We make a modular kit of pneumatic handling units, sold through dealers to builders of assembly machines. They ask for a ready-to-mount pneumatic linear unit with two parallel grippers that moves small parts between neighbouring nests.

1. Horizontal stroke of 160 mm at 500 mm/s, with 90 N of thrust at 6 bar. When retracted, nothing may stand in the space ahead of the tool.
2. Two grippers, 90 mm apart across the stroke. They take upright round stems of 6 to 12 mm from below, 0.9 kg each, with 110 N per jaw at 6 bar. Once opened, they must leave the stem sideways.
3. The tool must come off for other kit tools. The slide carries 5 kg, tool and parts together.
4. Each end of the stroke must be adjustable on the machine by at least 50 mm, and repeat within 0.05 mm.
5. The controller must know both stroke ends, whether each gripper is open or holding, and whether a part is present. Supply is 24 V DC, 5 W at most, through one 12-pin A-coded M12 connector.
6. Frame and tool both mount by the kit's dovetail: 40 mm wide, 6 mm high, 60 degree flanks. Air comes in 6 mm tube; the valves are on the machine.
7. Retracted, with its own leads, at most 550 mm long, 230 mm wide and 260 mm high; at most 7 kg without parts.
8. It runs indoors behind machine guards, among dust and small chips. The guide must be re-oiled without dismantling.
9. 400 units a year, at a factory cost below 1,600 euros. Dealers must be able to change fingers and seals with hand tools.

Our shop saws, mills, turns, grinds, bends sheet and assembles. Suppliers nearby do castings, mouldings, extrusions, forgings, laser cutting, heat treatment, plating and circuit boards.

# The design

**What 160 mm of reach does to the guide**

The hard case is full reach with a 5 kg tool. The space in front must be clear afterwards, so a carriage on a fixed beam is out: its beam would stay over the nests. The slide itself must run out of the housing.

The gripper axes lie 83 mm in front of the housing when retracted and 243 mm when extended. The front rollers sit 11.5 mm inside, which makes a lever of 254.5 mm. Two 12 mm guide rods would sag by 49 × 254.5³ / (3 × 206,000 × 2,036) = 0.64 mm. A hollow aluminium slide, 48 by 55 mm, has a second moment of about 3 × 10⁵ mm⁴ and sags by about 0.01 mm, so I take the slide.

Bought profile rails with carriages would guide it well, but cost decides against them. Four grooved ball-bearing rollers run on two hardened 6 mm tracks set into the slide. With 93 mm between rollers, the tool loads the lower front one with 49 × (254.5 + 93) / 93 = 183 N, or about 200 N with the slide's weight. When the return thrust of 104 N starts the slide back, the tool's mass, about 100 mm above the slide's axis, adds 104 × 5/6 × 100 / 93 = 93 N, so I reckon with 300 N. At an axle's 5 mm journal that makes 300 × 6.2 / 12.3 = 151 N/mm²; even tripled by the sharp shoulder, this is half the 900 N/mm² at which quenched and tempered 42CrMo4 yields. If only one gripper holds a part, 8.8 N × 45 mm = 0.4 N m tries to roll the slide. The tracks, 54 mm apart, take that with 7 N sideways.

The upper axles are 0.5 mm eccentric and take out the play. At full reach the tracks end only about 3 mm behind the rear rollers' centres. That keeps the unit short and leaves no spare stroke.

**Thrust on the slide's own axis**

A 12 mm bore gives 113 mm² × 0.6 = 68 N, too little. A 16 mm bore gives 120 N outward and, with a 6 mm rod, 104 N inward. Beside the slide, the cylinder would push at least 34 mm off centre and load the rollers with 4 N m. It therefore lies inside the slide, fixed to the rear plate. A floating coupling joins the rod to the end plate and keeps guide errors off the rod seal.

Both ports lie at the rear, under a hood. A 4 mm hose beside the barrel feeds the front end.

**Stopping 6 kg at the same place each time**

At 0.5 m/s, 6 kg carries 0.75 J. The cylinder adds 120 N × 7.2 mm = 0.86 J while the absorber works. A bought 4 J absorber with 8 mm travel takes the total of 1.6 J.

An absorber's own end is a poor datum, so a hardened sleeve takes the blow 0.8 mm before it bottoms. The piston stays 2 mm clear of both cylinder ends. The dogs that strike are clamped in T-grooves of the slide: the outer end sets from 160 down to 15 mm, the inner one from 0 to 70 mm.

The exhaust throttles brake only when the opposite chamber is full. A first stroke with both chambers empty could bring up to 120 N × 0.16 m = 19 J before losses. The machine therefore needs a soft-start valve.

**110 N at the end of a long finger**

Each gripper has one piston below a wedge with two 45 degree slots, so piston and jaws move equally. A 20 mm bore gives 188 N, or 94 N per jaw before any loss. A 25 mm bore gives 294 N, or 147 N per jaw, and reaches 110 N at 75 % efficiency.

The grip acts about 65 mm above the pins that drive the jaws. On plain slideways 32.5 mm long, friction at 0.15 would be 2 × 0.15 × 65 / 32.5 = 0.6 of the grip, leaving 92 N. So each jaw runs on two cages of 4 mm crossed rollers between hardened rails. I estimate 230 N on the worst roller at 110 N of grip and 310 N at the piston's full force, against 390 N allowed; this is still to be tested.

The finger faces open to 13 mm, which lets a 12 mm stem out sideways with 0.5 mm on each side. They shut to 1 mm. A 140 degree V in each seat holds a stem on two lines, and a 6 mm stem is gripped with 0.3 mm of travel left. At a friction of 0.15, four lines of 58 N hold 35 N against a part's weight of 8.8 N. Stopping from 0.5 m/s in 7.2 mm adds 16 N on average, 18 N together with the weight; the peak is to be tested with a part held.

**A tool that comes off**

An angle adapter carries both grippers in front of the slide with the fingers upward. Two clamp jaws draw its dovetail and the end plate's together.

Its signals need a cable that follows 160 mm. A loop outside could catch on the machine, so an eight-core ribbon rolls inside the slide, between its floor and a fixed tray. The loop has a 14 mm inner radius and travels half the stroke. One plug on the tool's sensor box frees all its signals.

Inductive switches report the stroke ends and jaw positions, and a through-beam fibre pair in each gripper sees the part. That makes eight signals and two supply cores, within the connector's 12 pins. Six switches at 10 mA and two amplifiers at 35 mA draw 130 mA, or 3.1 W, before the board's lamps.

**Making 400 a year**

- **Extrusions.** The housing uses 108 m of profile a year and the slide 114 m, enough for their own dies in 6063. The slide's track seats are extruded open, milled to size, and their lips rolled over the tracks after anodising. Lids, side cover and clamp jaws are also extruded.
- **Milled aluminium.** Plates and adapter are 6061. The gripper bodies are 7075 from solid, hard anodised because piston rings and wedge run on them. A casting would risk pores between the air passages.
- **Steel.** Axles, sleeves and wedges are 42CrMo4, jaws and rails O1 and fingers C45. Wearing faces are hardened.
- **Hood.** It is moulded in ABS. All openings face along the draw and its low barbs strip off the core, so the mould needs no side slides.

Rollers, cages, absorbers, coupling, seals, fittings and sensors are bought.

**Putting it together and getting back in**

Rollers and axles go into the housing first, then the slide with its tracks, then the stops and the front plate. The cylinder is built on the rear plate with tray and ribbon, and goes in from behind. End plate, coupling nut, board, lids and hood follow. The tool is built separately and clamped on.

The lids come off to set the stops. One M4 screw holds each finger, once the fibre holder and the steel tip that spans both fingers are off. For the cylinder's seals, tool, end plate, hood and junction board come off and the cylinder is drawn out at the rear. For a gripper's seals, the gripper comes off the adapter, and its bore cap and piston come out below.

The rod and stem seals lie behind bronze bushes. Pressed in, these would need a puller and a press. So each screws onto its shoulder by a threaded rim, M12 x 1 at the rod and M14 x 1 at the stem, with a soft thread locker, and has a slot for the screwdriver that turns the axles. The air pushes the rod's bush outward with only 28 mm² × 0.6 = 17 N. Two pin holes in the cylinder's piston let it be unscrewed, so that the head comes off the rod.
 Felts in the front plate oil and wipe the tracks, the upper through a nipple and the lower through a screw plug.

**Check against the brief**

1. Stroke 160 mm: met. The space ahead is clear: met, as everything in front moves with the slide. Thrust is 120 N out and 104 N in before friction; 90 N on the return and 500 mm/s are to be tested.
2. Pitch of 90 mm and stem range: met. Sideways exit: met on the return stroke, missed on the outward stroke, where the steel tips behind the fingers would strike a stem left standing. Before release the tips must leave the gap open and the leads behind must clear a passing stem; whether the fingers stay stiff enough untied has to be worked out. A 12 mm stem has only 0.5 mm on each side, so the nests must be aligned within that. 110 N per jaw rests on 75 % efficiency: to be tested.
3. Removable tool: met. 5 kg: met by calculation for slide and axles under weight and thrust, but 1.8 kg of parts leave 3.2 kg for the tool, whose pieces add up to about 3.3 kg before its leads, so it must be lightened and then weighed with them; the shock of stopping and roller life are to be tested.
4. Adjustment: met, 70 mm inside and 145 mm outside, if the machine leaves the lid screws beside the dovetail within reach. Repeat within 0.05 mm: to be tested.
5. Number of signals and connector: met. A 12 mm stem stops the jaw only 0.3 mm past the shut switch's trip point, or 0.05 mm of air gap; whether that covers the switch's drift with heat has to be worked out, and the trip point moved if not. Power: 3.1 W plus lamps, to be measured.
6. Dovetails 40 mm wide over their sharp corners, 6 mm high, with 60 degree flanks, and fittings for 6 mm tube: met.
7. About 495 by 204 by 234 mm, against 550 by 230 by 260: met. I budgeted 5.6 kg; the pieces add up to about 6.3 kg, within 7 kg but to be weighed.
8. Re-oiling: met, though the lower plug must be reachable. Wipers and jaw covers against chips: to be tested.
9. Hand tools: met for fingers and seals, as a screwdriver takes out the bushes before the rod and stem seals. Cost: not costed, so 1,600 euros isn't shown and the unit has to be priced for 400 a year before release; the rollers on inset tracks, the extrusions and the simple hood mould serve it.

Two hazards stay open until the machine builder confirms the valve and the guard against them. Nothing in the gripper holds a part if air fails, so a holding valve is needed outside. Slide and fingers can pinch, so the unit must stay behind the guard. Stops are set and fingers changed with it open, so in the air plan its switch shuts off all the unit's air, the grippers' too, and vents it through a dump valve, except what the holding valve traps in the grippers. That valve therefore has a hand release, to be pressed before anyone touches the fingers. Two changes called for before release are not in the model yet: the clear way for a stem behind the fingers, and the lighter tool.

design.py (build123d, millimetres) builds the pieces and their assembly, and ends with product, the parts list, where each made piece names the folder of its shop programs. Its other words: bodies: what moves as one, the first standing still; joins: how the copies of a body hold; joints: a tree, each at 0 in the pose drawn; holds_by: the pair that keeps a setting, or hand, or load; stops: copies that meet at the end of a range; loops: pins that close a linkage; couples: gears, screws, belts and cables; followers: pushed along until they touch; cables: drawn only; order: each copy with the way it comes from, and how far; show: about six seconds of the product at work; stands: false if it is held, hung or bolted down; mounted: what a wall, door or bench holds; along: threaded on before the wire is fixed; yearly: how many are made in a year; spec: the ratings, loads, sizes and flows of such a product; drives: what moves each axis; tools: tool points with their payload. Part 1 of 3:

FILE: design.py
"""Pneumatic linear unit, 160 mm stroke, with two parallel grippers on an angle adapter."""
from dataclasses import dataclass
from functools import cache
from math import ceil, cos, radians, sin, tan

from build123d import *


PX, NX, PY, NY, PZ, NZ = (1, 0, 0), (-1, 0, 0), (0, 1, 0), (0, -1, 0), (0, 0, 1), (0, 0, -1)
BOTH = (1, -1)
ON_BASE = (Align.CENTER, Align.CENTER, Align.MIN)
PITCH = {2.5: 0.45, 3: 0.5, 4: 0.7, 5: 0.8, 6: 1}
CLEAR = {3: 3.4, 4: 4.5, 5: 5.5, 6: 6.6}
COUNTERBORE = {3: (6, 3.2), 4: (7.5, 4.2), 5: (9.5, 5.2)}
DRILL_POINT = 140
PRESS = 0.02  # dowel holes are reamed so much under size
BALL_D, BALL_FIT, BALL_SEAT = 3, 2.97, 3.2  # a pressed ball shuts the mouth of a cross-drilled air passage
LEAD_IN = 0.5
CORNER_S, CORNER_M, CORNER_L = 2, 2.5, 3.5  # inside corners that an end mill leaves

# Housing. Sections are (y, z) about the slide's axis; x runs back from the housing's front face.
STROKE = 160
LENGTH, HALF_W, HALF_H, BEVEL = 270, 31, 52.5, 4.5
BAND, COVER_T, COVER_LIP = 29.5, 1.5, 1.6
PROFILE_PLAY = 0.3  # beside each extruded or sawn face
SEAM_Y, SEAM_W, LID_T, LID_EDGE = -19, 3, 2, 27
ROOM_Y, ROOM_Z, WEB_Z = 25, 28, 34  # the slide's room and the webs over it
DUCT_Y, RIB_Y, RIB_Z = (-22, -14), -5.5, 44  # cable duct and axle rib under each lid
DOVE_H, DOVE_TIP, DOVE_LAND, DOVE_ANGLE = 6, 20, 0.6, 60  # one 40 mm dovetail serves housing, slide and adapter
FRONT_T, REAR_T, REAR_Y, REAR_Z, REAR_BEVEL = 6, 10, 28.3, 49.5, 4
APERTURE_PLAY, APERTURE_R = 0.6, 4
END_SCREWS = [(y, s * z) for y, z in ((-25, 44), (25, 31)) for s in BOTH]
END_DOWELS = [(-10, s * 31) for s in BOTH]
LID_SCREWS_X, LID_SCREW_Z = (35, 235), 31
FELT_W, FELT_T, FELT_Z, FELT_POCKET = 14, 3, 38, 2.8

# Guide: four track rollers LFR50/5-6 on two 6 mm tracks
AXLES_X, AXLE_Z, AXLE_HEAD, AXLE_HEAD_H, AXLE_SLOT = (11.5, 104.5), 37.5, 11.5, 3, 1.6
AXLE_D, JOURNAL_D, ECCENTRIC, ECCENTRIC_SLOT = 8, 5, 0.5, 25
ROLLER_D, ROLLER_W, ROLLER_HUB = 17, 8, 7.5
SPACER_D, SPACER_T, WINDOW_L = 11, 2, 19
TRACK_D, TRACK_L, TRACK_Z, TRACK_CHAMFER = 6, 285, 27, 0.4
SLIDE_X, SLIDE_L, SLIDE_Y, SLIDE_Z, SLIDE_BEVEL = -17.5, 286, 24, 27.5, 2.5
HOLLOW_Y, HOLLOW_Z, HOLLOW_R, RIDGE_Z = 21.5, 19, 3, 28.6
FURROW_Y, FURROW_W, FURROW_DEEP, STAKE_Y = 3.7, 1, 0.5, 2  # left by rolling and staking the lips of a track's seat
GROOVE_Y, GROOVE_W, GROOVE_MOUTH, GROOVE_Z = 12.5, 8.2, 4.6, (21, 25.5)
SLIDE_SCREWS = [(a * 19.7, b * 22.7) for a in BOTH for b in BOTH]
END_T, END_Z, SPIGOT_T = 8.5, 30.5, 2
CLAMP_L, CLAMP_W, CLAMP_Y, CLAMP_GAP, CLAMP_WEB_Y, CLAMP_SCREW_Z = 55, 15, 25.5, 6, 13, 12.5

# Stops: the top one ends the outward stroke; the bottom one is the same, turned end for end
STOP_X, SLEEVE_L, SLEEVE_D, BLOCK_L = 76, 15, 14, 20
ABSORBER_AT, ABSORBER_L, ABSORBER_TRAVEL, ABSORBER_RESERVE = (14.5, 42), 50, 8, 0.8
SWITCH_AT, SWITCH_D, SWITCH_L, SWITCH_GAP, SWITCH_SCREW_X = (24.6, 39), 4, 26, 0.5, 15
BLOCK_Z, BLOCK_SEAT, BLOCK_EAR, BLOCK_SCREW_Y = (33, 50), 42.5, 48.3, -9.8
DOG_L, DOG_Y, DOG_Z, DOG_ANVIL, DOG_SCREWS = 28, (8.5, 17, 27.5), (34.5, 41.6, 47), 8, (12.5, 22.5)
DOG_KEY_W, DOG_KEY_H, DOG_KEYS_X = GROOVE_MOUTH - PROFILE_PLAY, 1.5, ((0, 9), (25.5, DOG_L))
DOG_SLOT_X, DOG_SLOT_Y = (72, 267), (7.5, 18)

# Cylinder, 16 mm bore and 6 mm rod, inside the slide
BORE, ROD_D, BARREL_D, BARREL_L, BARREL_THREAD = 16, 6, 20.637, 208, 18
CAP_FLANGE, CAP_STUD, CAP_STUD_L, PLUG_L, PLUG_SEAL, PLUG_GROOVE = 6, 10, 16, 16, 13, 13.6
HEAD_L, HEAD_D, HEAD_FLATS, FEED_Y, BUSH_D, BUSH_L = 20, 41, 22, 15.5, 10, 6
BUSH_RIM, BUSH_THREAD_L, BUSH_FIT = 2, 3, 0.03  # a bush screws in by its rim, which is so much wider than its seat
PISTON_L, PISTON_GAP, PISTON_GROOVE, GUIDE_GROOVE = 12, 2, 12.6, 13
COUPLING_D, COUPLING_L, COUPLING_FLATS, COUPLING_STUD, COUPLING_SUNK = 16, 20, 13, 12, 1.5
ROD_ENGAGED, ROD_THREAD_L, ROD_STUD = 7, 13, 7  # the rod is screwed home in the coupling, backed off one turn and locked
COUPLING_X = SLIDE_X - COUPLING_SUNK
ROD_X = COUPLING_X + COUPLING_L - ROD_ENGAGED
BARREL_X = LENGTH - CAP_FLANGE - BARREL_L
PISTON_X = LENGTH - CAP_FLANGE - PLUG_L - PISTON_GAP - PISTON_L

# The tool's ribbon cable rolls in a loop beside the barrel, between a fixed tray and the slide's floor
RIBBON_W, RIBBON_T, RIBBON_Y, RIBBON_BEND = 8, 1, 15, 3.2
TRAY_T, TRAY_Y, TRAY_SCREW_Y, TRAY_SCREWS, FOLD_X, TRAY_TIES_X = 1.52, (3, 19.2), 12.5, (5, 15), 63, (76, 250)
LOOP_X, OUTLET_L, OUTLET_W = 82 + STROKE / 2, 11.5, 5  # the loop travels half the stroke
TRAY_Z, OUTLET_Z = HEAD_FLATS / 2, OUTLET_W / 2 - HOLLOW_Z

# Hood
HOOD_L, HOOD_WALL, HOOD_DRAFT, HOOD_TAPER, BOSS_D, BOSS_END, BOSS_BLEND = 75, 2.4, 1, 1.7, 34, 80, 2
HOOD_GROOVES, GROOVE_WIDE, GROOVE_DEEP, HOOD_SLOT_L, HOOD_SLOT_W = (30.5, 36.5, 42.5), 2.4, 0.7, 15, 1.8
BARB_X, BARB_H, BARB_W, PAD_L, CATCH_DEEP, CATCH_ANGLE = 4, 0.25, 6, 28, 0.7, 30
BOSS_FLOOR, INLET_D, INLET_Z, HOSE_HOLE_D, HOSE_HOLES = 64, 12, 4.5, 6.4, [(s * 7.5, -7.5) for s in BOTH]  # M12 panel plug and two 6 mm hoses
HOOD_POST_Z, HOOD_POST_L, WELL_D = -24.5, 60, 6.4  # the hood's screw

# Junction board under the hood
BOARD_W, BOARD_H, BOARD_T, BOARD_Z, BOARD_POST = 52, 32, 1.6, 25, 8
BOARD_SCREWS = [(s * 21, -3) for s in BOTH]
SOCKETS = {"J1": (10, 0, -11), "J2": (8, 8, 10.5), "J3": (3, -19, -11), "J4": (3, 19, -11)}  # poles, x, y

# Adapter, about the middle of its shelf
GRIPPER_PITCH, SHELF_Z, SHELF_T, LEG_X, LEG_H, LEG_CUT, ADAPTER_L = 90, 97, 9, (28, 39), 61, 36, 164
FENCE_W, FENCE_H, LEG_FILLET, SHELF_WINDOW = 4, 4, 4, (32, 42, 7)
GUARD_W, GUARD_L, GUARD_T, GUARD_OUT, GUARD_SCREWS = 48, 42, 1.9, 11, [(s * 15, 22.5) for s in BOTH]

# Gripper, about its piston's axis, from its foot
BODY_X, BODY_Y, BODY_H, FOOT_X, FOOT_H, BODY_BEVEL = 27, 37, 52, 24.5, 10, 1
PORT_X, PORT_Z, PLUG_AT, SPARE_AT = 22, 17.5, (-10.5, 6.5), (17.5, 27.5)
RAIL_X, RAIL_H, RAIL_SCREWS, RAIL_SCREW_X, RAIL_BEVEL, STOP_T = (10, 19), 9.5, (-21.5, 21.5), 15.3, 0.7, 0.91
JAW_X, JAW_H, JAW_TOP, JAW_GAP, JAW_CLOSE, JAW_OPEN = 9.5, 11, 54, 4.5, 4, 2
RACE_Z, ROLL_D, ROLL_PITCH, ROLLS, CAGE_L, CAGE_Y, RACE_RELIEF = 47, 4, 5, 6, 30, 19.5, 0.8
G_BORE, G_ROD, G_CAP_T, G_FLOOR, G_CEILING, G_PISTON_T = 25, 8, 3.5, 5.5, 19, 7.5
G_BUSH_D, G_BUSH_L, OPEN_AIR_Z = 12, 4.5, 18
G_CAP, G_CAP_SCREWS, G_CAP_RING = (45, 54, 5), [(a * 17, b * 21.5) for a in BOTH for b in BOTH], 38
POCKET_X, POCKET_Y, POCKET_Z, POCKET_R, RISER_Y = 10.3, 23.5, 27, 3, -13
WEDGE_T, WEDGE_Y, WEDGE_Z, WEDGE_H, HORN_H, WEDGE_PLAY = 8, 17.5, 29.5, 14.5, 12.5, 0.05
PIN_D, PIN_Y, PIN_Z, SLOT_W = 4, 11, 39.5, 4.05
LUG_L, LUG_Z, FORK_L, FORK_Z, RAMP_H, RAMP_SLOPE = 14.5, 27.6, 20, 48.5, 5, 1 / 6
JAW_COVER_Y, JAW_COVER_H = 13, 3.5
CAGE_PEG_D, CAGE_PEG_L, RAIL_NOTCH_D = 4.4, 6.5, 5  # the cages' inner stops
G_SCREWS, G_DOWEL = [(0, s * 31) for s in BOTH], (14, 31)
JAW_SWITCH_Y, JAW_SWITCH_Z, JAW_SWITCH_RANGE = 12.5, 30, 1.5
JAW_SWITCH_TRIPS = {1: -1.5, -1: 0.2}  # travel at which each side's switch is set to trip: open, and shut on a 12 mm stem
PRELOAD_Y = (-11, 11)
JAW_L = BODY_Y - JAW_GAP
RAIL_L = 2 * (BODY_Y - 1)
RACE_X = (JAW_X + RAIL_X[0]) / 2
RACE_HALF = ROLL_D * sin(radians(45))

# Finger, from the top of its jaw and its gripping face
FINGER_X, FINGER_T, FINGER_H, FINGER_BEVEL, BEVEL_END = 13.5, 22.5, 64, 6, 18.5
TOE_L, TOE_H, TOE_SCREW_Y, LIP_H = 31.5, 7.5, 26.5, 1.5
TOE_DOWEL_Y = 17.5
ARM_X, ARM_Y, ARM_Z, WAIST_Y, WAIST_R, NOTCH_X = 31, 8.5, 38, 13.5, 2.3, 12
SEAT_R, SEAT_DEEP, BEAM_Z = 20, 1.7, 45
VEE_ANGLE, VEE_DEEP, VEE_R = 140, 2.4, 2.9  # a V in the seat holds a stem on two lines
HOLDER_X, HOLDER_L, HOLDER_T, HOLDER_Z, HOLDER_BEVEL = 8, 36, 8, (-6.5, 12.5), 0.7
HOLDER_SCREWS, HOLDER_SCREW_Z, HOLDER_SET_X, FERRULE_D = (6, 17), 6.5, (11.5, 29), 4.8
TIP_T, TIP_OVER, TIP_Y, TIP_Z, TIP_LUG = 3, 2.5, (-26.5, 22.5), (38, 58.7, 74.5, 83), (9, 13, 16)
TIP_SCREWS, TIP_WINDOW, GUIDE_AT = [(15.5, 59), (15.5, 43)], (-16, 5, 62, 70), (12.5, 56.5)

# Sensor box on the adapter's leg, about the middle of its back; its Z points away from the slide
BOX_AT, BOX_W, BOX_H, BOX_T, BOX_END_Y = (-16, 51, 46), 30, 60, 10, 26.8
BOX_POCKET, BOX_WELL, BOX_LEDGE, BOX_FLOOR = (25.5, 47), 30, 5.5, 2.5
FOOT_Y, FOOT_SCREWS_Y, AMP_SCREW_X, ARM_SCREW_X = (1, 14.5), (4.5, 11), -5, 4
AMP_T, AMP_H, AMP_PORTS_X, AMP_LEAD_X = 9, 65, (10, 3), 6
TOOL_BOARD_W, TOOL_BOARD_H, TOOL_BOARD_SCREWS = 24, 44, [(0, s * 18.5) for s in BOTH]
TOOL_SOCKETS = {"J1": (8, 0, -12), **{f"J{2 + 3 * g + k}": (3, x, y) for g, x in enumerate((6, -6)) for k, y in enumerate((-4, 4, 12))}}  # poles, x, y
LEAD_ARM_T, LEAD_ARM_Y, HOSE_EAR = 2.28, (35, 43), 12

# The leads' spare length lies in a flat hank, taped to the lead arm above the mounting dovetail
FIBRE_D, LEAD_D, LEAD_BEND = 5.3, 2.6, 8.2
TAPE_AT, TAPE_SLOPE, TAPE_L, TAPE_T = (35, 58, 111), 31, 24, 0.6
HANK_R, HANK_PITCH, HANK_BEYOND = 16.5, 5.4, 3

END_X = SLIDE_X - END_T
CLAMP_X = END_X - DOVE_H - CLAMP_GAP / 2
GRIPPER_X = CLAMP_X - CLAMP_GAP / 2 - DOVE_H - LEG_X[1]
BLOCK_X = STOP_X - SLEEVE_L - BLOCK_L
WINDOW_Y = ROLLER_W / 2 + SPACER_T
HEAD_X = BARREL_X - HEAD_L


# ---------------------------------------------------------------- holes and sections
@dataclass(frozen=True)
class Holes:
    """Like holes. kind: drill, flat (bottomed), ream, tap or sink (90 degree countersink); lead: chamfer at the mouth."""
    kind: str
    d: float
    depth: float
    into: tuple
    at: list
    through: bool = False
    fine: float = 0
    lead: float = 0

    @property
    def pitch(self):
        return self.fine or PITCH[self.d]

    @property
    def pilot(self):
        """Diameter and full depth of the hole that is drilled first."""
        if self.kind == "tap":
            return round(self.d - self.pitch, 1), self.depth + (0 if self.through else round(1.5 * self.pitch + 0.3, 1))
        if self.kind == "ream":
            return round(self.d - 0.2, 1), self.depth
        return self.d, self.depth


def screw_holes(m, thickness, into, at, sunk=False):
    """Clearance holes for a socket screw, with their counterbores if the head is sunk."""
    return [Holes("flat", *COUNTERBORE[m], into, at)] * sunk + [Holes("drill", CLEAR[m], thickness, into, at, True)]


def cut_holes(table):
    """Cuts a table of holes into the part that is being built."""
    for h in table:
        with Locations(*[Plane(p, z_dir=h.into) for p in h.at]):
            if h.kind == "sink":
                Cone(h.d / 2, 0, h.d / 2, align=ON_BASE, mode=Mode.SUBTRACT)
                continue
            Cylinder(h.d / 2, h.depth, align=ON_BASE, mode=Mode.SUBTRACT)
            if h.lead:
                Cone(h.d / 2 + h.lead, h.d / 2 - 0.1, h.lead + 0.1, align=ON_BASE, mode=Mode.SUBTRACT)
            if h.kind != "flat" and not h.through:
                d, depth = h.pilot
                if depth > h.depth:
                    Cylinder(d / 2, depth, align=ON_BASE, mode=Mode.SUBTRACT)
                with Locations((0, 0, depth)):
                    Cone(d / 2, 0, d / 2 / tan(radians(DRILL_POINT / 2)), align=ON_BASE, mode=Mode.SUBTRACT)


def outline(points, mode=Mode.ADD):
    """A polygon in the current sketch; a third number rounds that corner."""
    corners = [p[:2] for p in points]
    if sum(a[0] * b[1] - a[1] * b[0] for a, b in zip(corners, corners[1:] + corners[:1])) < 0:
        corners.reverse()
    face = Face(Wire.make_polygon(corners))
    for x, y, r in (p for p in points if len(p) == 3):
        face = face.fillet_2d(r, [face.vertices().sort_by_distance((x, y, 0))[0]])
    add(face, mode=mode)


def patch(u, v, r=0, mode=Mode.ADD):
    """A rectangle in the current sketch that spans u and v."""
    with Locations((sum(u) / 2, sum(v) / 2)):
        if r:
            RectangleRounded(abs(u[1] - u[0]), abs(v[1] - v[0]), r, mode=mode)
        else:
            Rectangle(abs(u[1] - u[0]), abs(v[1] - v[0]), mode=mode)


def block(x, y, z, mode=Mode.ADD):
    """A box in the current part that spans x, y and z."""
    with Locations((sum(x) / 2, sum(y) / 2, sum(z) / 2)):
        Box(*(abs(b - a) for a, b in (x, y, z)), mode=mode)


def both_ways(half):
    """A section from its upper half."""
    return [*half, *[(p[0], -p[1], *p[2:]) for p in reversed(half)]]


def octagon(u, v, bevel):
    return both_ways([(-u, v - bevel), (bevel - u, v), (u - bevel, v), (u, v - bevel)])


def flank(depth):
    """Half width of a dovetail so far behind its face."""
    return DOVE_TIP - depth / tan(radians(DOVE_ANGLE))


def dovetail(root, way):
    """One side of a dovetail that stands out from root, from its root to its face."""
    face = root + way * DOVE_H
    return [(root, flank(DOVE_H)), (face - way * DOVE_LAND, flank(DOVE_LAND)), (face, flank(DOVE_LAND))]


def turned(profile):
    """Half a section of (diameter, z) points, to revolve about Z."""
    with BuildSketch(Plane.XZ) as half:
        outline([(d / 2, z) for d, z in profile])
    return half.sketch


def groove(d, root, middle, width):
    return [(d, middle - width / 2), (root, middle - width / 2), (root, middle + width / 2), (d, middle + width / 2)]


def along_x(x, y=0, z=0, way=1):
    """Place for a piece that is drawn along its own Z."""
    return Location(Plane((x, y, z), x_dir=PY, z_dir=(way, 0, 0)))


def facing(at, way):
    return Location(Plane(at, z_dir=way))


# ---------------------------------------------------------------- housing group
def turn_over(x, y, z, side):
    """A point of the top stop, or with side -1 its twin at the bottom."""
    return (x, y, z) if side > 0 else (LENGTH - x, y, -z)


HOUSING_SECTION = both_ways([
    (COVER_T + 0.2 - HALF_W, BAND + COVER_LIP), (0.3 - HALF_W, BAND), (-HALF_W, BAND), (-HALF_W, HALF_H - BEVEL), (BEVEL - HALF_W, HALF_H),
    (SEAM_Y, HALF_H), (SEAM_Y, HALF_H - 1.9), (DUCT_Y[0], HALF_H - 1.9), (DUCT_Y[0], HALF_H - 4.1), (SEAM_Y - 0.5, HALF_H - 4.1),
    (SEAM_Y - 0.5, HALF_H - 6), (DUCT_Y[0], HALF_H - 6), (DUCT_Y[0], RIB_Z - 2), (-ROOM_Y, RIB_Z - 5), (-ROOM_Y, WEB_Z - 1.5), (DUCT_Y[1], WEB_Z - 1.5), (DUCT_Y[1], RIB_Z), (RIB_Y, RIB_Z),
    (RIB_Y, WEB_Z), (HALF_W - LID_T, WEB_Z), (HALF_W - LID_T, LID_EDGE - PROFILE_PLAY), (HALF_W, LID_EDGE - PROFILE_PLAY), *dovetail(HALF_W, 1)])
HOUSING_ROOM = both_ways([
    (-ROOM_Y - 1, ROOM_Z - 4), (3 - ROOM_Y, ROOM_Z), (-7, ROOM_Z), (-4, ROOM_Z + 2.7), (4, ROOM_Z + 2.7), (7, ROOM_Z), (ROOM_Y - 3, ROOM_Z),
    (ROOM_Y, ROOM_Z - 3), (ROOM_Y + 2, ROOM_Z - 5), (ROOM_Y + 2, 13), (HALF_W + 2, 12)])
AXLE_SEATS = [(x, -HALF_W, s * AXLE_Z) for s in BOTH for x in AXLES_X]
BLOCK_SCREWS_X = (BLOCK_L / 4, 3 * BLOCK_L / 4)
HOUSING_END_HOLES = [h for x, into in ((0, PX), (LENGTH, NX)) for h in (
    Holes("tap", 3, 9, into, [(x, *p) for p in END_SCREWS]), Holes("ream", 3 - PRESS, 5.5, into, [(x, *p) for p in END_DOWELS]))]
HOUSING_HOLES = [
    Holes("flat", AXLE_HEAD + 0.3, AXLE_HEAD_H, PY, AXLE_SEATS),
    Holes("ream", AXLE_D, HALF_W - WINDOW_Y - AXLE_HEAD_H, PY, [(x, y + AXLE_HEAD_H, z) for x, y, z in AXLE_SEATS], True, lead=0.3),
    Holes("tap", 3, 6, NY, [(x, HALF_W - LID_T, s * LID_SCREW_Z) for x in LID_SCREWS_X for s in BOTH]),
    *[Holes("tap", 3, 8.5, (0, 0, -s), [turn_over(BLOCK_X + x, BLOCK_SCREW_Y, BLOCK_SEAT, s) for x in BLOCK_SCREWS_X]) for s in BOTH]]


def housing_cuts(side):
    """Roller windows, dog slot and stop block seat of one web, each as spans in x and y."""
    span = lambda a, b: sorted(turn_over(x, 0, 0, side)[0] for x in (a, b))
    windows = [((x - WINDOW_L / 2, x + WINDOW_L / 2), (-WINDOW_Y, WINDOW_Y - 0.5)) for x in AXLES_X]
    return windows, (span(*DOG_SLOT_X), DOG_SLOT_Y), (span(BLOCK_X - 0.03, BLOCK_X + BLOCK_L + 0.03), (DUCT_Y[1] - 1, HALF_W))


@cache
def make_housing():
    with BuildPart() as part:
        with BuildSketch(Plane.YZ):
            outline(HOUSING_SECTION)
            outline(HOUSING_ROOM, Mode.SUBTRACT)
        extrude(amount=LENGTH)
        for side in BOTH:
            windows, slot, (seat_x, seat_y) = housing_cuts(side)
            with BuildSketch(Plane.XY.offset(side * (ROOM_Z - 0.5))):
                for x, y in (*windows, slot):
                    patch(x, y, CORNER_L)
            extrude(amount=side * (RIB_Z - ROOM_Z + 1), mode=Mode.SUBTRACT)
            block(seat_x, seat_y, (side * BLOCK_SEAT, side * (RIB_Z + 1)), Mode.SUBTRACT)
            with BuildSketch(Plane.XY.offset(side * BLOCK_Z[0])):
                patch(seat_x, (RIB_Y + 0.2, HALF_W + 5), CORNER_L)
            extrude(amount=side * (WEB_Z - BLOCK_Z[0]), mode=Mode.SUBTRACT)
        cut_holes(HOUSING_HOLES + HOUSING_END_HOLES)
    return part.part


LID_SECTION = [
    (DUCT_Y[0] + 0.3, HALF_H - 2.1), (SEAM_Y + SEAM_W, HALF_H - 2.1), (SEAM_Y + SEAM_W, HALF_H), (HALF_W - BEVEL, HALF_H), (HALF_W, HALF_H - BEVEL),
    (HALF_W, LID_EDGE), (HALF_W - LID_T, LID_EDGE), (HALF_W - LID_T, HALF_H - BEVEL - 0.8), (HALF_W - BEVEL - 0.8, HALF_H - LID_T),
    (DUCT_Y[1] - 0.2, HALF_H - LID_T), (DUCT_Y[1] - 0.2, HALF_H - 3.9), (DUCT_Y[0] + 0.3, HALF_H - 3.9)]
LID_HOLES = screw_holes(3, LID_T, NY, [(x, HALF_W, LID_SCREW_Z) for x in LID_SCREWS_X])


@cache
def make_lid():
    """Its tongue lies under the housing's lip; it comes off to set the stops."""
    with BuildPart() as part:
        with BuildSketch(Plane.YZ.offset(PROFILE_PLAY)):
            outline(LID_SECTION)
        extrude(amount=LENGTH - 2 * PROFILE_PLAY)
        cut_holes(LID_HOLES)
    return part.part


COVER_SECTION = both_ways([(0, BAND - PROFILE_PLAY), (0.3, BAND - PROFILE_PLAY), (COVER_T, BAND + COVER_LIP - PROFILE_PLAY - 0.2)])


@cache
def make_side_cover():
    """Slides into the housing's undercut recess; front plate and hood keep it there."""
    with BuildPart() as part:
        with BuildSketch(Plane.YZ.offset(PROFILE_PLAY)):
            outline(COVER_SECTION)
        extrude(amount=LENGTH - 2 * PROFILE_PLAY)
    return part.part


FRONT_HOLES = [
    *screw_holes(3, FRONT_T, PX, [(-FRONT_T, *p) for p in END_SCREWS], sunk=True),
    Holes("drill", 3.1, FRONT_T, PX, [(-FRONT_T, *p) for p in END_DOWELS], True),
    *[h for s in BOTH for h in (Holes("tap", 3, 6, (0, 0, -s), [(-FRONT_T / 2, 0, s * HALF_H)]),
                                Holes("drill", 2, HALF_H - FELT_Z + 1, (0, 0, -s), [(-FRONT_T / 2, 0, s * HALF_H)]))]]


@cache
def make_front_plate():
    with BuildPart() as part:
        with BuildSketch(Plane.YZ):
            outline(octagon(HALF_W, HALF_H, BEVEL))
            RectangleRounded(2 * (SLIDE_Y + APERTURE_PLAY), 2 * (SLIDE_Z + APERTURE_PLAY), APERTURE_R, mode=Mode.SUBTRACT)
            RectangleRounded(12, 2 * (TRACK_Z + TRACK_D / 2 + APERTURE_PLAY), CORNER_M, mode=Mode.SUBTRACT)
        extrude(amount=-FRONT_T)
        with BuildSketch(Plane.YZ):  # pockets for the oiled felts
            RectangleRounded(FELT_W, 2 * FELT_Z, CORNER_M)
        extrude(amount=-FELT_POCKET, mode=Mode.SUBTRACT)
        cut_holes(FRONT_HOLES)
    return part.part


@cache
def make_felt():
    """Drawn about the track's axis; it presses 0.2 onto the track."""
    with BuildPart() as part:
        with BuildSketch():
            foot, top = RIDGE_Z + 0.2 - TRACK_Z, FELT_Z - TRACK_Z
            outline([(-FELT_W / 2, foot), (FELT_W / 2, foot), (FELT_W / 2, top, CORNER_M), (-FELT_W / 2, top, CORNER_M)])
            Circle(TRACK_D / 2 - 0.2, mode=Mode.SUBTRACT)
        extrude(amount=FELT_T)
    return part.part


CABLE_NOTCHES = [(-17.5, 41), (20, -36.5)]  # y and inner end of the ways for the end switches' leads
POSTS = [(x, BOARD_Z + y) for x, y in BOARD_SCREWS]
REAR_HOLES = [
    *screw_holes(3, REAR_T, PX, [(0, *p) for p in END_SCREWS]),
    Holes("drill", 3.1, REAR_T, PX, [(0, *p) for p in END_DOWELS], True),
    Holes("drill", CAP_STUD + 0.2, REAR_T, PX, [(0, 0, 0)], True, lead=0.4),
    Holes("tap", 5, REAR_T, NX, [(REAR_T, -FEED_Y, 0)], True),
    Holes("tap", 3, REAR_T, NX, [(REAR_T, *p) for p in (*POSTS, (0, HOOD_POST_Z))], True)]


@cache
def make_rear_plate():
    """Carries the cylinder, both throttles and the junction board."""
    with BuildPart() as part:
        with BuildSketch(Plane.YZ):
            outline(octagon(REAR_Y, REAR_Z, REAR_BEVEL))
            for y, z in CABLE_NOTCHES:
                patch((y - 3, y + 3), (z, 2 * z), CORNER_M, Mode.SUBTRACT)
            patch((RIBBON_Y - RIBBON_W / 2 - 1, 2 * REAR_Y), (TRAY_Z, TRAY_Z + 2 * CORNER_M + 0.2), CORNER_M, Mode.SUBTRACT)  # tray and ribbon go in from the side
        extrude(amount=REAR_T)
        for s in BOTH:  # the hood's barbs catch behind these steps
            block((0, BARB_X), (s * (REAR_Y - CATCH_DEEP), s * REAR_Y), (-REAR_Z, REAR_Z), Mode.SUBTRACT)
        cut_holes(REAR_HOLES)
    return part.part


HOOD_SLOPE, TOP_SLOPE = tan(radians(HOOD_DRAFT)), tan(radians(HOOD_TAPER))
HOOD_CENTRE = (HOOD_L - HALF_W) / (1 - HOOD_SLOPE)


def hood_side(x, wall):
    """The hood's side from the bottom up, as (y, z): outside with its grooves, or a wall further in."""
    y, z, bevel = HALF_W - x * HOOD_SLOPE - wall, HALF_H - x * TOP_SLOPE - wall + 0.5, BEVEL - 0.6 * wall + 0.5
    grooves = [p for g in HOOD_GROOVES for p in (
        (y, g - GROOVE_WIDE / 2), (y - GROOVE_DEEP, g - HOOD_SLOT_W / 2 + 0.3), (y - GROOVE_DEEP, g + HOOD_SLOT_W / 2 - 0.3), (y, g + GROOVE_WIDE / 2))]
    upper = [*(grooves if not wall else []), (y, z - bevel), (y - bevel, z)]
    return [(a, -b) for a, b in reversed(upper)] + upper


@cache
def hood_body(wall):
    """The hood's outside, or with a wall the room in it: straight sides and a half-round back."""
    with BuildPart() as part:
        for x in (0, HOOD_CENTRE):
            side = hood_side(x, wall)
            with BuildSketch(Plane.YZ.offset(x)):
                outline(side + [(-y, z) for y, z in reversed(side)])
        loft(ruled=True)
        with BuildSketch(Plane.YZ.offset(HOOD_CENTRE)):
            outline([(0, side[0][1]), *side, (0, side[-1][1])])
        revolve(axis=Axis((HOOD_CENTRE, 0, 0), NZ), revolution_arc=180)
        with BuildSketch(Plane.XZ):  # draft of top and bottom
            outline(both_ways([(-1, HALF_H - wall + TOP_SLOPE), (BOSS_END, HALF_H - wall - BOSS_END * TOP_SLOPE)]))
        extrude(amount=HALF_W + 1, both=True, mode=Mode.INTERSECT)
    return part.part


def drafted(d, x, length, y=0, z=0, mode=Mode.ADD):
    """A round of the current part that is d across at x, and widens by the hood's draft over a length along X, either way."""
    with Locations(along_x(x, y, z, 1 if length > 0 else -1)):
        Cone(d / 2, d / 2 + abs(length) * HOOD_SLOPE, abs(length), align=ON_BASE, mode=mode)


BOSS_BORE = BOSS_D - 2 * HOOD_WALL - 2 * (BOSS_END - BOSS_FLOOR) * HOOD_SLOPE
WELL_X = REAR_T + HOOD_POST_L + HOOD_WALL


@cache
def hood_room():
    """The room in the hood, into which the boss's floor and the screw's well stand."""
    with BuildPart() as part:
        add(hood_body(HOOD_WALL))
        drafted(BOSS_BORE + 2 * HOOD_WALL, BOSS_FLOOR - HOOD_WALL, BOSS_END - BOSS_FLOOR, mode=Mode.SUBTRACT)
        drafted(WELL_D + 4, WELL_X - HOOD_WALL, BOSS_END - WELL_X, z=HOOD_POST_Z, mode=Mode.SUBTRACT)
    return part.part


@cache
def hood_slots():
    """Two slots at each corner free a spring tab."""
    with BuildPart() as part:
        with BuildSketch(Plane.XZ):
            with Locations(*[(0, s * z) for s in BOTH for z in HOOD_GROOVES[::2]]):
                outline(both_ways([(0, HOOD_SLOT_W / 2), (HOOD_SLOT_L, HOOD_SLOT_W / 2 - 0.15)]))
        extrude(amount=HALF_W + 1, both=True)
    return part.part


HOOD_HOLES = [Holes("drill", d, HOOD_WALL, NX, [(x, *p) for p in at], True) for d, x, at in (
    (INLET_D + 0.2, BOSS_FLOOR, [(0, INLET_Z)]), (HOSE_HOLE_D, BOSS_FLOOR, HOSE_HOLES), (CLEAR[3], WELL_X, [(0, HOOD_POST_Z)]))]


@cache
def make_hood():
    """Each tab lies on the rear plate with a pad, and its barb clicks in behind the plate's step; the screw in the back takes the pull of plug and hoses."""
    with BuildPart() as part:
        add(hood_body(0))
        drafted(BOSS_D, BOSS_END, HOOD_CENTRE - BOSS_END)
        fillet([e for e in part.edges(Select.NEW) if e.center().X < HOOD_L + 1], BOSS_BLEND)
        fillet(part.faces().sort_by(Axis.X)[-1].edges(), 1)
        add(hood_room(), mode=Mode.SUBTRACT)
        add(hood_slots(), mode=Mode.SUBTRACT)
        drafted(BOSS_BORE, BOSS_FLOOR, BOSS_END - BOSS_FLOOR, mode=Mode.SUBTRACT)
        drafted(WELL_D, WELL_X, BOSS_END - WELL_X, z=HOOD_POST_Z, mode=Mode.SUBTRACT)
        cut_holes(HOOD_HOLES)
        wall, crest = HALF_W - HOOD_WALL, BARB_X - BARB_H / tan(radians(CATCH_ANGLE))
        pad = [(0.3, wall), (crest, REAR_Y - BARB_H), (BARB_X, REAR_Y), (BARB_X + PAD_L, REAR_Y - PAD_L * HOOD_SLOPE / 2), (BARB_X + PAD_L, wall)]
        for t in BOTH:  # low enough to be stripped off the core
            with BuildSketch(Plane.XY.offset(t * HOOD_GROOVES[1])):
                for s in BOTH:
                    outline([(x, s * y) for x, y in pad])
            extrude(amount=BARB_W / 2, both=True)
    return part.part


# ---------------------------------------------------------------- guide
AXLE_SHOULDER = HALF_W - WINDOW_Y - 0.2
AXLE_L = HALF_W + ROLLER_W / 2 - 0.3
AXLE_FIT, JOURNAL_FIT = AXLE_D - 0.03, JOURNAL_D - 0.01
AXLE_PROFILE = [(0, 0), (AXLE_HEAD - 0.8, 0), (AXLE_HEAD, 0.4), (AXLE_HEAD, AXLE_HEAD_H), (AXLE_FIT, AXLE_HEAD_H),
                (AXLE_FIT, AXLE_SHOULDER - 0.4), (AXLE_FIT - 0.8, AXLE_SHOULDER), (0, AXLE_SHOULDER)]
JOURNAL_PROFILE = [(0, AXLE_SHOULDER), (JOURNAL_FIT, AXLE_SHOULDER), (JOURNAL_FIT, AXLE_L - 0.3), (JOURNAL_FIT - 0.6, AXLE_L), (0, AXLE_L)]
AXLE_SLOT_DEEP = 1.5


def axle_holes(offset):
    return [Holes("tap", 3, 7, NZ, [(offset, 0, AXLE_L)])]


def axle(offset, slot_angle):
    with BuildPart() as part:
        revolve(turned(AXLE_PROFILE), Axis.Z)
        revolve(turned(JOURNAL_PROFILE).translate((offset, 0, 0)), Axis((offset, 0, 0), PZ))
        Box(2 * AXLE_HEAD, AXLE_SLOT, AXLE_SLOT_DEEP, rotation=(0, 0, slot_angle), align=ON_BASE, mode=Mode.SUBTRACT)
        cut_holes(axle_holes(offset))
    return part.part


@cache
def make_fixed_axle():
    return axle(0, 0)


@cache
def make_eccentric_axle():
    """Turned by its slot until the guide has no play; the screw in its end then clamps it in the housing."""
    return axle(ECCENTRIC, -ECCENTRIC_SLOT)


SPACER_PROFILE = [(JOURNAL_D + 0.2, 0), (SPACER_D, 0), (SPACER_D, SPACER_T - 0.5), (ROLLER_HUB, SPACER_T - 0.5), (ROLLER_HUB, SPACER_T), (JOURNAL_D + 0.2, SPACER_T)]


@cache
def make_roller_spacer():
    """Its step bears on the roller's inner ring only."""
    with BuildPart() as part:
        revolve(turned(SPACER_PROFILE), Axis.Z)
    return part.part


def slide_section():
    """The slide's outside, with a ridge for the track and two T-grooves in top and bottom."""
    def tee(y):
        mouth, wide, (floor, lip) = GROOVE_MOUTH / 2, GROOVE_W / 2, GROOVE_Z
        return [(y - mouth, SLIDE_Z), (y - mouth, lip), (y - wide, lip), (y - wide, floor), (y + wide, floor), (y + wide, lip), (y + mouth, lip), (y + mouth, SLIDE_Z)]
    return both_ways([(-SLIDE_Y, SLIDE_Z - SLIDE_BEVEL), (SLIDE_BEVEL - SLIDE_Y, SLIDE_Z), *tee(-GROOVE_Y), (-5.5, SLIDE_Z), (-4.5, RIDGE_Z), (4.5, RIDGE_Z),
                      (5.5, SLIDE_Z), *tee(GROOVE_Y), (SLIDE_Y - SLIDE_BEVEL, SLIDE_Z), (SLIDE_Y, SLIDE_Z - SLIDE_BEVEL)])


SLIDE_HOLES = [Holes("tap", 4, 10, PX, [(0, *p) for p in SLIDE_SCREWS])]


@cache
def slide_profile(open_seat=0):
    """The seats are open troughs of that width, or with none given their lips are rolled over the tracks."""
    with BuildSketch(Plane.YZ) as section:
        outline(slide_section())
        RectangleRounded(2 * HOLLOW_Y, 2 * HOLLOW_Z, HOLLOW_R, mode=Mode.SUBTRACT)
        outline(both_ways([(-8, HOLLOW_Z - 1), (-5, HOLLOW_Z + 2.5), (5, HOLLOW_Z + 2.5), (8, HOLLOW_Z - 1)]), Mode.SUBTRACT)
        with Locations((0, TRACK_Z), (0, -TRACK_Z)):
            Circle((open_seat or TRACK_D) / 2, mode=Mode.SUBTRACT)
        for s in BOTH:
            if open_seat:
                patch((-open_seat / 2, open_seat / 2), (s * TRACK_Z, s * RIDGE_Z), mode=Mode.SUBTRACT)
                continue
            for y in (FURROW_Y, -FURROW_Y):
                outline([(y - FURROW_W / 2, s * RIDGE_Z), (y, s * (RIDGE_Z - FURROW_DEEP)), (y + FURROW_W / 2, s * RIDGE_Z)], Mode.SUBTRACT)
    return section.sketch


def slide(open_seat):
    with BuildPart() as part:
        extrude(slide_profile(open_seat), SLIDE_L)
        with BuildSketch(Plane.XZ.offset(-SLIDE_Y)):  # outlet for the ribbon, open to the front
            with Locations((0, OUTLET_Z)):
                SlotOverall(2 * OUTLET_L, OUTLET_W)
        extrude(amount=SLIDE_Y - HOLLOW_Y + HOLLOW_R, mode=Mode.SUBTRACT)
        for a, b in [(a, b) for a in BOTH for b in BOTH if not open_seat]:  # the lips are staked shut behind each track
            block((TRACK_L, SLIDE_L), (a * STAKE_Y, a * (TRACK_D / 2 + 0.1)), (b * TRACK_Z, b * RIDGE_Z))
        cut_holes(SLIDE_HOLES)
    return part.part


@cache
def make_slide():
    """Each track is bedded in a milled seat and rolled in; the end plate stops it in front."""
    return slide(0)


@cache
def make_track():
    """Hardened and ground."""
    with BuildPart() as part:
        Cylinder(TRACK_D / 2, TRACK_L, align=ON_BASE)
        chamfer(part.edges().filter_by(GeomType.CIRCLE), TRACK_CHAMFER)
    return part.part


NUT_SEAT = DOVE_H + 2
END_HOLES = [
    Holes("flat", 17, NUT_SEAT, PX, [(-END_T - DOVE_H, 0, 0)]),
    Holes("drill", CLEAR[6], DOVE_H + END_T + SPIGOT_T, PX, [(-END_T - DOVE_H, 0, 0)], True),
    Holes("drill", CLEAR[4], END_T, NX, [(0, *p) for p in SLIDE_SCREWS], True)]
KEY_POCKET = (COUPLING_FLATS + 0.2, COUPLING_D + 4)


@cache
def make_end_plate():
    with BuildPart() as part:
        with BuildSketch():
            outline(both_ways([(0, SLIDE_Y), (-END_T, SLIDE_Y), *dovetail(-END_T, -1)]))
        extrude(amount=END_Z, both=True)
        with BuildSketch(Plane.YZ):  # pilot in the slide's hollow
            RectangleRounded(2 * HOLLOW_Y - 0.4, 2 * HOLLOW_Z - 0.4, HOLLOW_R)
        extrude(amount=SPIGOT_T)
        chamfer(part.edges().group_by(Axis.X)[-1], LEAD_IN)
        with BuildSketch(Plane.YZ.offset(-COUPLING_SUNK)):  # holds the coupling by its flats while its nut is tightened
            RectangleRounded(*KEY_POCKET, CORNER_L)
        extrude(amount=COUPLING_SUNK + SPIGOT_T, mode=Mode.SUBTRACT)
        with BuildSketch(Plane.YZ.offset(COUNTERBORE[4][1] - END_T)):  # seats for the screws' heads, open to the sides
            for y, z in SLIDE_SCREWS:
                with Locations((y * 1.25, z)):
                    SlotCenterToCenter(abs(y) / 2, COUNTERBORE[4][0])
        extrude(amount=-END_T - DOVE_H, mode=Mode.SUBTRACT)
        cut_holes(END_HOLES)
    return part.part


@cache
def clamp_profile():
    """A jaw that draws two dovetails onto the web between them."""
    web, lip = CLAMP_GAP / 2, CLAMP_W / 2
    half = [(web, CLAMP_WEB_Y), (web, DOVE_TIP + 0.5), (web + 0.9, DOVE_TIP + 0.5), (web + 0.9, flank(0.9)), (lip, flank(lip - web)), (lip, CLAMP_Y - 2)]
    with BuildSketch() as section:
        with BuildLine():
            Polyline(*[(-x, y) for x, y in reversed(half)], *half)
            ThreePointArc(half[-1], (0, CLAMP_Y), (-lip, CLAMP_Y - 2))
        make_face()
    return section.sketch


CLAMP_SCREWS = [(0, CLAMP_Y, s * CLAMP_SCREW_Z) for s in BOTH]
CLAMP_SPOT = 0.6
CLAMP_HOLES = {"tapped": [Holes("tap", 4, CLAMP_Y - CLAMP_WEB_Y, NY, CLAMP_SCREWS, True)],
               "plain": [Holes("flat", COUNTERBORE[4][0], CLAMP_SPOT, NY, CLAMP_SCREWS), Holes("drill", 4.3, CLAMP_Y - CLAMP_WEB_Y, NY, CLAMP_SCREWS, True)]}


def clamp_jaw(kind):
    with BuildPart() as part:
        extrude(clamp_profile(), CLAMP_L / 2, both=True)
        cut_holes(CLAMP_HOLES[kind])
    return part.part


@cache
def make_tapped_clamp_jaw():
    return clamp_jaw("tapped")


@cache
def make_plain_clamp_jaw():
    return clamp_jaw("plain")


# ---------------------------------------------------------------- stops
BLOCK_STEP = (21.5, 47)
BLOCK_SECTION = [(DUCT_Y[1] + 0.3, BLOCK_SEAT), (RIB_Y + 4, BLOCK_SEAT), (RIB_Y + 4, BLOCK_Z[0]), (REAR_Y, BLOCK_Z[0]), (REAR_Y, BLOCK_STEP[1]),
                 BLOCK_STEP, (BLOCK_STEP[0], BLOCK_Z[1]), (RIB_Y + 0.5, BLOCK_Z[1]), (RIB_Y + 0.5, BLOCK_EAR), (DUCT_Y[1] + 0.3, BLOCK_EAR)]
BLOCK_HOLES = [
    Holes("drill", 10.2, BLOCK_L, PX, [(0, *ABSORBER_AT)], True, lead=0.3),
    Holes("drill", SWITCH_D + 0.1, BLOCK_L, PX, [(0, *SWITCH_AT)], True, lead=0.3),
    *screw_holes(3, BLOCK_EAR - BLOCK_SEAT, NZ, [(x, BLOCK_SCREW_Y, BLOCK_EAR) for x in BLOCK_SCREWS_X], sunk=True),
    Holes("tap", 3, BLOCK_STEP[1] - SWITCH_AT[1] - 1, NZ, [(SWITCH_SCREW_X, SWITCH_AT[0], BLOCK_STEP[1])])]


@cache
def make_stop_block():
    """A cross notch of the housing takes the blow; the screws keep the block from tipping."""
    with BuildPart() as part:
        with BuildSketch(Plane.YZ):
            outline(BLOCK_SECTION)
        extrude(amount=BLOCK_L)
        cut_holes(BLOCK_HOLES)
    return part.part


SLEEVE_PROFILE = [(0, 0), (SLEEVE_D - 1, 0), (SLEEVE_D, 0.5), (SLEEVE_D, SLEEVE_L - 0.5), (SLEEVE_D - 1, SLEEVE_L), (0, SLEEVE_L)]
SLEEVE_HOLES = [Holes("tap", 10, SLEEVE_L, NZ, [(0, 0, SLEEVE_L)], True, fine=1)]
SLEEVE_FLATS, SLEEVE_FLAT_L = 13, 5


@cache
def make_stop_sleeve():
    """Its face takes the dog before the absorber bottoms."""
    with BuildPart() as part:
        revolve(turned(SLEEVE_PROFILE), Axis.Z)
        cut_holes(SLEEVE_HOLES)
        for s in BOTH:
            block((s * SLEEVE_FLATS / 2, s * SLEEVE_D), (-SLEEVE_D, SLEEVE_D), (0, SLEEVE_FLAT_L), Mode.SUBTRACT)
    return part.part


DOG_HOLES = screw_holes(4, DOG_Z[1] - SLIDE_Z, NZ, [(x, GROOVE_Y, DOG_Z[1]) for x in DOG_SCREWS])


@cache
def make_stop_dog():
    """Clamped along the slide's groove to set an end of the stroke: the outer one from 15 to 160, the inner one from 0 to 70."""
    with BuildPart() as part:
        block((0, DOG_L), DOG_Y[:2], (SLIDE_Z, DOG_Z[1]))
        block((0, DOG_ANVIL), DOG_Y[::2], DOG_Z[::2])
        with BuildSketch(Plane.XY.offset(SLIDE_Z)):  # keys in the groove's mouth keep the anvil square to absorber and switch
            for x in DOG_KEYS_X:
                patch(x, (GROOVE_Y - DOG_KEY_W / 2, GROOVE_Y + DOG_KEY_W / 2))
        extrude(amount=-DOG_KEY_H)
        cut_holes(DOG_HOLES)
    return part.part


TEE_W, TEE_T, TEE_X = 7.8, 4, (5.5, 29.5)
TEE_HOLES = [Holes("tap", 4, TEE_T, NZ, [(x, 0, 0) for x in DOG_SCREWS], True)]


@cache
def make_groove_nut():
    with BuildPart() as part:
        block(TEE_X, (-TEE_W / 2, TEE_W / 2), (-TEE_T, 0))
        cut_holes(TEE_HOLES)
    return part.part


# ---------------------------------------------------------------- cylinder
SOCKET_THREAD, SOCKET_DEEP = 8, 9.6
BARREL_MOUTH = [(BARREL_THREAD, 0), (BARREL_THREAD, SOCKET_THREAD), (BARREL_THREAD - 1, SOCKET_THREAD), (BARREL_THREAD - 1, SOCKET_DEEP), (BORE, SOCKET_DEEP + 1.4)]


@cache
def make_barrel():
    with BuildPart() as part:
        revolve(turned([(BARREL_D, 0), *BARREL_MOUTH, *[(d, BARREL_L - z) for d, z in reversed(BARREL_MOUTH)], (BARREL_D, BARREL_L)]), Axis.Z)
    return part.part


PLUG_D, PLUG_RELIEF, PLUG_THREAD = BORE - 0.1, (16.4, 2), 7.5


def plug(start):
    """The end of cap and head that screws into the barrel: relief, M18 x 1, and a pilot with its O-ring groove."""
    d, relief = PLUG_RELIEF
    points = [(d, 0), (d, relief), (BARREL_THREAD, relief), (BARREL_THREAD, PLUG_THREAD - 0.7), (BARREL_THREAD - 1.4, PLUG_THREAD), (PLUG_D, PLUG_THREAD),
              *groove(PLUG_D, PLUG_GROOVE, PLUG_SEAL, 2), (PLUG_D, PLUG_L - 0.5), (PLUG_D - 1, PLUG_L), (0, PLUG_L)]
    return [(d, start + z) for d, z in points]


CAP_D, CAP_FLATS, CAP_RELIEF_Z = 20, 18, -8
CAP_PROFILE = [(0, -CAP_STUD_L), (CAP_STUD - 1.4, -CAP_STUD_L), (CAP_STUD, 0.7 - CAP_STUD_L), *groove(CAP_STUD, CAP_STUD - 1.6, CAP_RELIEF_Z, 2), (CAP_STUD, 0), (CAP_D, 0),
               (CAP_D, CAP_FLANGE), *plug(CAP_FLANGE)]
CAP_HOLES = [Holes("tap", 5, 5, PZ, [(0, 0, -CAP_STUD_L)]), Holes("drill", 3.5, CAP_STUD_L + CAP_FLANGE + PLUG_L, PZ, [(0, 0, -CAP_STUD_L)], True)]


@cache
def make_cylinder_cap():
    """Its stud turns freely in the rear plate until the head's port faces the feed hose; the nut then locks it."""
    with BuildPart() as part:
        revolve(turned(CAP_PROFILE), Axis.Z)
        cut_holes(CAP_HOLES)
        for s in BOTH:
            block((s * CAP_FLATS / 2, s * CAP_D), (-CAP_D, CAP_D), (0, CAP_FLANGE), Mode.SUBTRACT)
    return part.part


HEAD_PROFILE = [(0, 0), (HEAD_D - 1, 0), (HEAD_D, 0.5), (HEAD_D, HEAD_L), *plug(HEAD_L)]
SEAL_D, SEAL_W, AIR_Z = 8.5, 2, 11.5
HEAD_SEAT = [(BUSH_D + BUSH_RIM + 0.8, 0), (BUSH_D + BUSH_RIM, 0.4), (BUSH_D + BUSH_RIM, BUSH_THREAD_L), (BUSH_D, BUSH_THREAD_L),
             (BUSH_D, BUSH_L), (SEAL_D, BUSH_L), (SEAL_D, BUSH_L + SEAL_W)]
HEAD_BORES = [Holes("drill", ROD_D + 0.3, HEAD_L + PLUG_L, NZ, [(0, 0, HEAD_L + PLUG_L)], True),
              Holes("flat", 8, HEAD_L + PLUG_L - AIR_Z + 2, NZ, [(0, 0, HEAD_L + PLUG_L)])]
HEAD_HOLES = [Holes("tap", 5, 4.5, NZ, [(-FEED_Y, 0, HEAD_L)]), Holes("drill", 2.5, HEAD_L - AIR_Z + 1, NZ, [(-FEED_Y, 0, HEAD_L)]),
              Holes("ream", BALL_FIT, BALL_SEAT, PX, [(-HEAD_D / 2, 0, AIR_Z)]), Holes("drill", 2.5, HEAD_D / 2 - 3, PX, [(-HEAD_D / 2, 0, AIR_Z)]),
              Holes("tap", 3, 7.5, NY, [(TRAY_SCREW_Y, HEAD_FLATS / 2, z) for z in TRAY_SCREWS])]


@cache
def make_cylinder_head():
    """Rod guide and seal; air for the return stroke comes in beside the barrel, and the upper flat carries the ribbon's tray."""
    with BuildPart() as part:
        revolve(turned(HEAD_PROFILE), Axis.Z)
        revolve(turned([(0, 0), *HEAD_SEAT, (0, BUSH_L + SEAL_W)]), Axis.Z, mode=Mode.SUBTRACT)
        with BuildSketch():
            for s in BOTH:
                patch((-HEAD_D, HEAD_D), (s * HEAD_FLATS / 2, s * HEAD_D))
        extrude(amount=HEAD_L, mode=Mode.SUBTRACT)
        cut_holes(HEAD_BORES + HEAD_HOLES)
    return part.part


def bush_shape(bore, seat, length):
    """Profile and holes of a bronze bush: a threaded rim, and a pilot that centres it and bears on the shoulder."""
    m, d, rim = seat + BUSH_RIM, seat - BUSH_FIT, BUSH_THREAD_L - 0.2
    return [(0, 0), (m, 0), (m, rim - 0.4), (m - 0.8, rim), (d, rim), (d, length - 0.3), (d - 0.6, length), (0, length)], [Holes("ream", bore, length, NZ, [(0, 0, length)], True, lead=0.3)]


def bush(bore, seat, length):
    profile, holes = bush_shape(bore, seat, length)
    with BuildPart() as part:
        revolve(turned(profile), Axis.Z)
        Box(2 * seat, AXLE_SLOT, AXLE_SLOT_DEEP, align=ON_BASE, mode=Mode.SUBTRACT)  # for the axles' screwdriver
        cut_holes(holes)
    return part.part

@cache
def make_rod_bush():
    return bush(ROD_D, BUSH_D, BUSH_L)


PISTON_D, PISTON_SEAL_Z, PISTON_GUIDE_Z, SEAL_GROOVE_W, GUIDE_W = BORE - 0.25, 3.2, 8.3, 2.5, 4.15
PISTON_PROFILE = [(0, 0), (PISTON_D - 0.8, 0), (PISTON_D, 0.4), *groove(PISTON_D, PISTON_GROOVE, PISTON_SEAL_Z, SEAL_GROOVE_W),
                  *groove(PISTON_D, GUIDE_GROOVE, PISTON_GUIDE_Z, GUIDE_W), (PISTON_D, PISTON_L - 0.4), (PISTON_D - 0.8, PISTON_L), (0, PISTON_L)]
PISTON_HOLES = [Holes("tap", 4, ROD_STUD + 1.2, PZ, [(0, 0, 0)]),
                Holes("drill", 2.5, 2, NZ, [(s * 4, 0, PISTON_L) for s in BOTH])]  # the last two for a pin spanner


@cache
def make_piston():
    with BuildPart() as part:
        revolve(turned(PISTON_PROFILE), Axis.Z)
        cut_holes(PISTON_HOLES)
    return part.part


def stud(m, shoulder, length):
    """A threaded stud with its relief."""
    root = round(m - 1.5 * PITCH[m], 1)
    return [(root, shoulder), (root, shoulder + 1.5), (m, shoulder + 1.5), (m, shoulder + length - 0.6), (m - 1.2, shoulder + length), (0, shoulder + length)]


ROD_L, ROD_FIT, ROD_FLATS, ROD_FLAT_Z, ROD_CONE = PISTON_X - ROD_X, ROD_D - 0.06, 5, (18, 25), (5.3, 1.2)
ROD_PROFILE = [(0, 0), (ROD_D - 1.4, 0), (ROD_D, 0.7), (ROD_D, ROD_THREAD_L), (4.6, ROD_THREAD_L), (4.6, ROD_THREAD_L + 2), (ROD_FIT, ROD_THREAD_L + 2),
               (ROD_FIT, ROD_L - ROD_CONE[1]), (ROD_CONE[0], ROD_L), *stud(4, ROD_L, ROD_STUD)]


@cache
def make_piston_rod():
    """The head goes on over the M4 stud and the 15 degree cone, before the piston: bush and seal never meet the M6 thread or the flats."""
    with BuildPart() as part:
        revolve(turned(ROD_PROFILE), Axis.Z)
        for s in BOTH:
            block((s * ROD_FLATS / 2, s * ROD_D), (-ROD_D, ROD_D), ROD_FLAT_Z, Mode.SUBTRACT)
    return part.part


TRAY_HOLES = [(HEAD_X + x, TRAY_SCREW_Y) for x in TRAY_SCREWS]
TIE_W, TIE_T, TIED_Y = 2.5, 1, (RIBBON_Y - RIBBON_W / 2 - 0.2, TRAY_Y[1])


@cache
def make_ribbon_tray():
    """The ribbon lies on top, folds down through the notch, and its loop rolls along the underside; the tongue rests in the rear plate."""
    with BuildPart() as part:
        with BuildSketch():
            patch((HEAD_X + 1, LENGTH - 0.5), TRAY_Y)
            patch((LENGTH - 1, LENGTH + REAR_T - 2), (TRAY_SCREW_Y, TRAY_Y[1]))
            patch((FOLD_X - RIBBON_BEND - 1.5, FOLD_X + 2), (TIED_Y[0], HOLLOW_Y), 1, Mode.SUBTRACT)
            for x in TRAY_TIES_X:
                patch((x - TIE_W / 2 - 0.3, x + TIE_W / 2 + 0.3), (TIED_Y[0] - 1.8, TIED_Y[0]), mode=Mode.SUBTRACT)
            with Locations(*TRAY_HOLES):
                Circle(CLEAR[3] / 2, mode=Mode.SUBTRACT)
        extrude(amount=TRAY_T)
    return part.part


GROMMET_T = SLIDE_Y - HOLLOW_Y


@cache
def make_ribbon_grommet():
    """Squeezed into the slide's outlet, its slit grips the ribbon; the end plate keeps it there."""
    with BuildPart() as part:
        with BuildSketch():
            SlotOverall(2 * OUTLET_L, OUTLET_W + 0.2)
            patch((-OUTLET_L, 0), (-OUTLET_W, OUTLET_W), mode=Mode.SUBTRACT)
            patch((0, SPIGOT_T + RIBBON_W + 0.2), (-RIBBON_T / 2, RIBBON_T / 2), mode=Mode.SUBTRACT)
        extrude(amount=GROMMET_T)
    return part.part


def board(width, height, screws):
    with BuildPart() as part:
        with BuildSketch():
            Rectangle(width, height)
            with Locations(*screws):
                Circle(1.6, mode=Mode.SUBTRACT)
        extrude(amount=BOARD_T)
    return part.part


@cache
def make_junction_board():
    """Fuses the sensors' 24 V, shows both end positions and gathers all signals on one socket."""
    return board(BOARD_W, BOARD_H, BOARD_SCREWS)


# ---------------------------------------------------------------- adapter
GRIPPERS = {"A": -1, "B": 1}  # the far one is turned half round, so that both have their ports outward
FENCE_X = FOOT_X + PROFILE_PLAY
ADAPTER_SECTION = [(-FOOT_X, 0), (FENCE_X, 0), (FENCE_X, FENCE_H), (FOOT_X + 1.5, FENCE_H), (FOOT_X + FENCE_W, FENCE_H - 2.5), (FOOT_X + FENCE_W, 0), (LEG_X[1], 0),
                   (LEG_X[1], -LEG_H), (LEG_X[0], -LEG_H), (LEG_X[0], -SHELF_T, LEG_FILLET), (-FOOT_X, -SHELF_T)]
GUARD_Y = -ADAPTER_L / 2 - GUARD_OUT


def under_grippers(points, z):
    return [(-s * x, s * (GRIPPER_PITCH / 2 - y), z) for s in GRIPPERS.values() for x, y in points]


FOOT_SCREWS = [(LEG_X[0], BOX_AT[1] + BOX_T / 2, BOX_AT[2] + y - SHELF_Z) for y in FOOT_SCREWS_Y]  # for the sensor box
ADAPTER_HOLES = [*screw_holes(5, SHELF_T, PZ, under_grippers(G_SCREWS, -SHELF_T), sunk=True),
                 Holes("drill", CLEAR[3], LEG_X[1] - LEG_X[0], NX, [(LEG_X[1], y, z) for _, y, z in FOOT_SCREWS], True),
                 Holes("tap", 3, 6, PZ, [(x, GUARD_Y + y, -SHELF_T) for x, y in GUARD_SCREWS]),
                 Holes("ream", 4 - PRESS, SHELF_T, NZ, under_grippers([G_DOWEL], 0), True, lead=0.3)]


@cache
def make_adapter():
    with BuildPart() as part:
        with BuildSketch(Plane.XZ):
            outline(ADAPTER_SECTION)
        extrude(amount=ADAPTER_L / 2, both=True)
        with BuildSketch():
            outline(both_ways(dovetail(LEG_X[1], 1)))
        extrude(amount=-LEG_H)
        with BuildSketch(Plane.YZ.offset(LEG_X[0])):
            for s in BOTH:
                end = s * ADAPTER_L / 2
                outline([(end, LEG_CUT - LEG_H), (end, -LEG_H), (end - s * LEG_CUT, -LEG_H)])
        extrude(amount=LEG_X[1] - LEG_X[0], mode=Mode.SUBTRACT)
        with BuildSketch():  # a window under each gripper saves moving mass
            with Locations((0, GRIPPER_PITCH / 2), (0, -GRIPPER_PITCH / 2)):
                RectangleRounded(*SHELF_WINDOW)
        extrude(amount=-SHELF_T, mode=Mode.SUBTRACT)
        cut_holes(ADAPTER_HOLES)
    return part.part
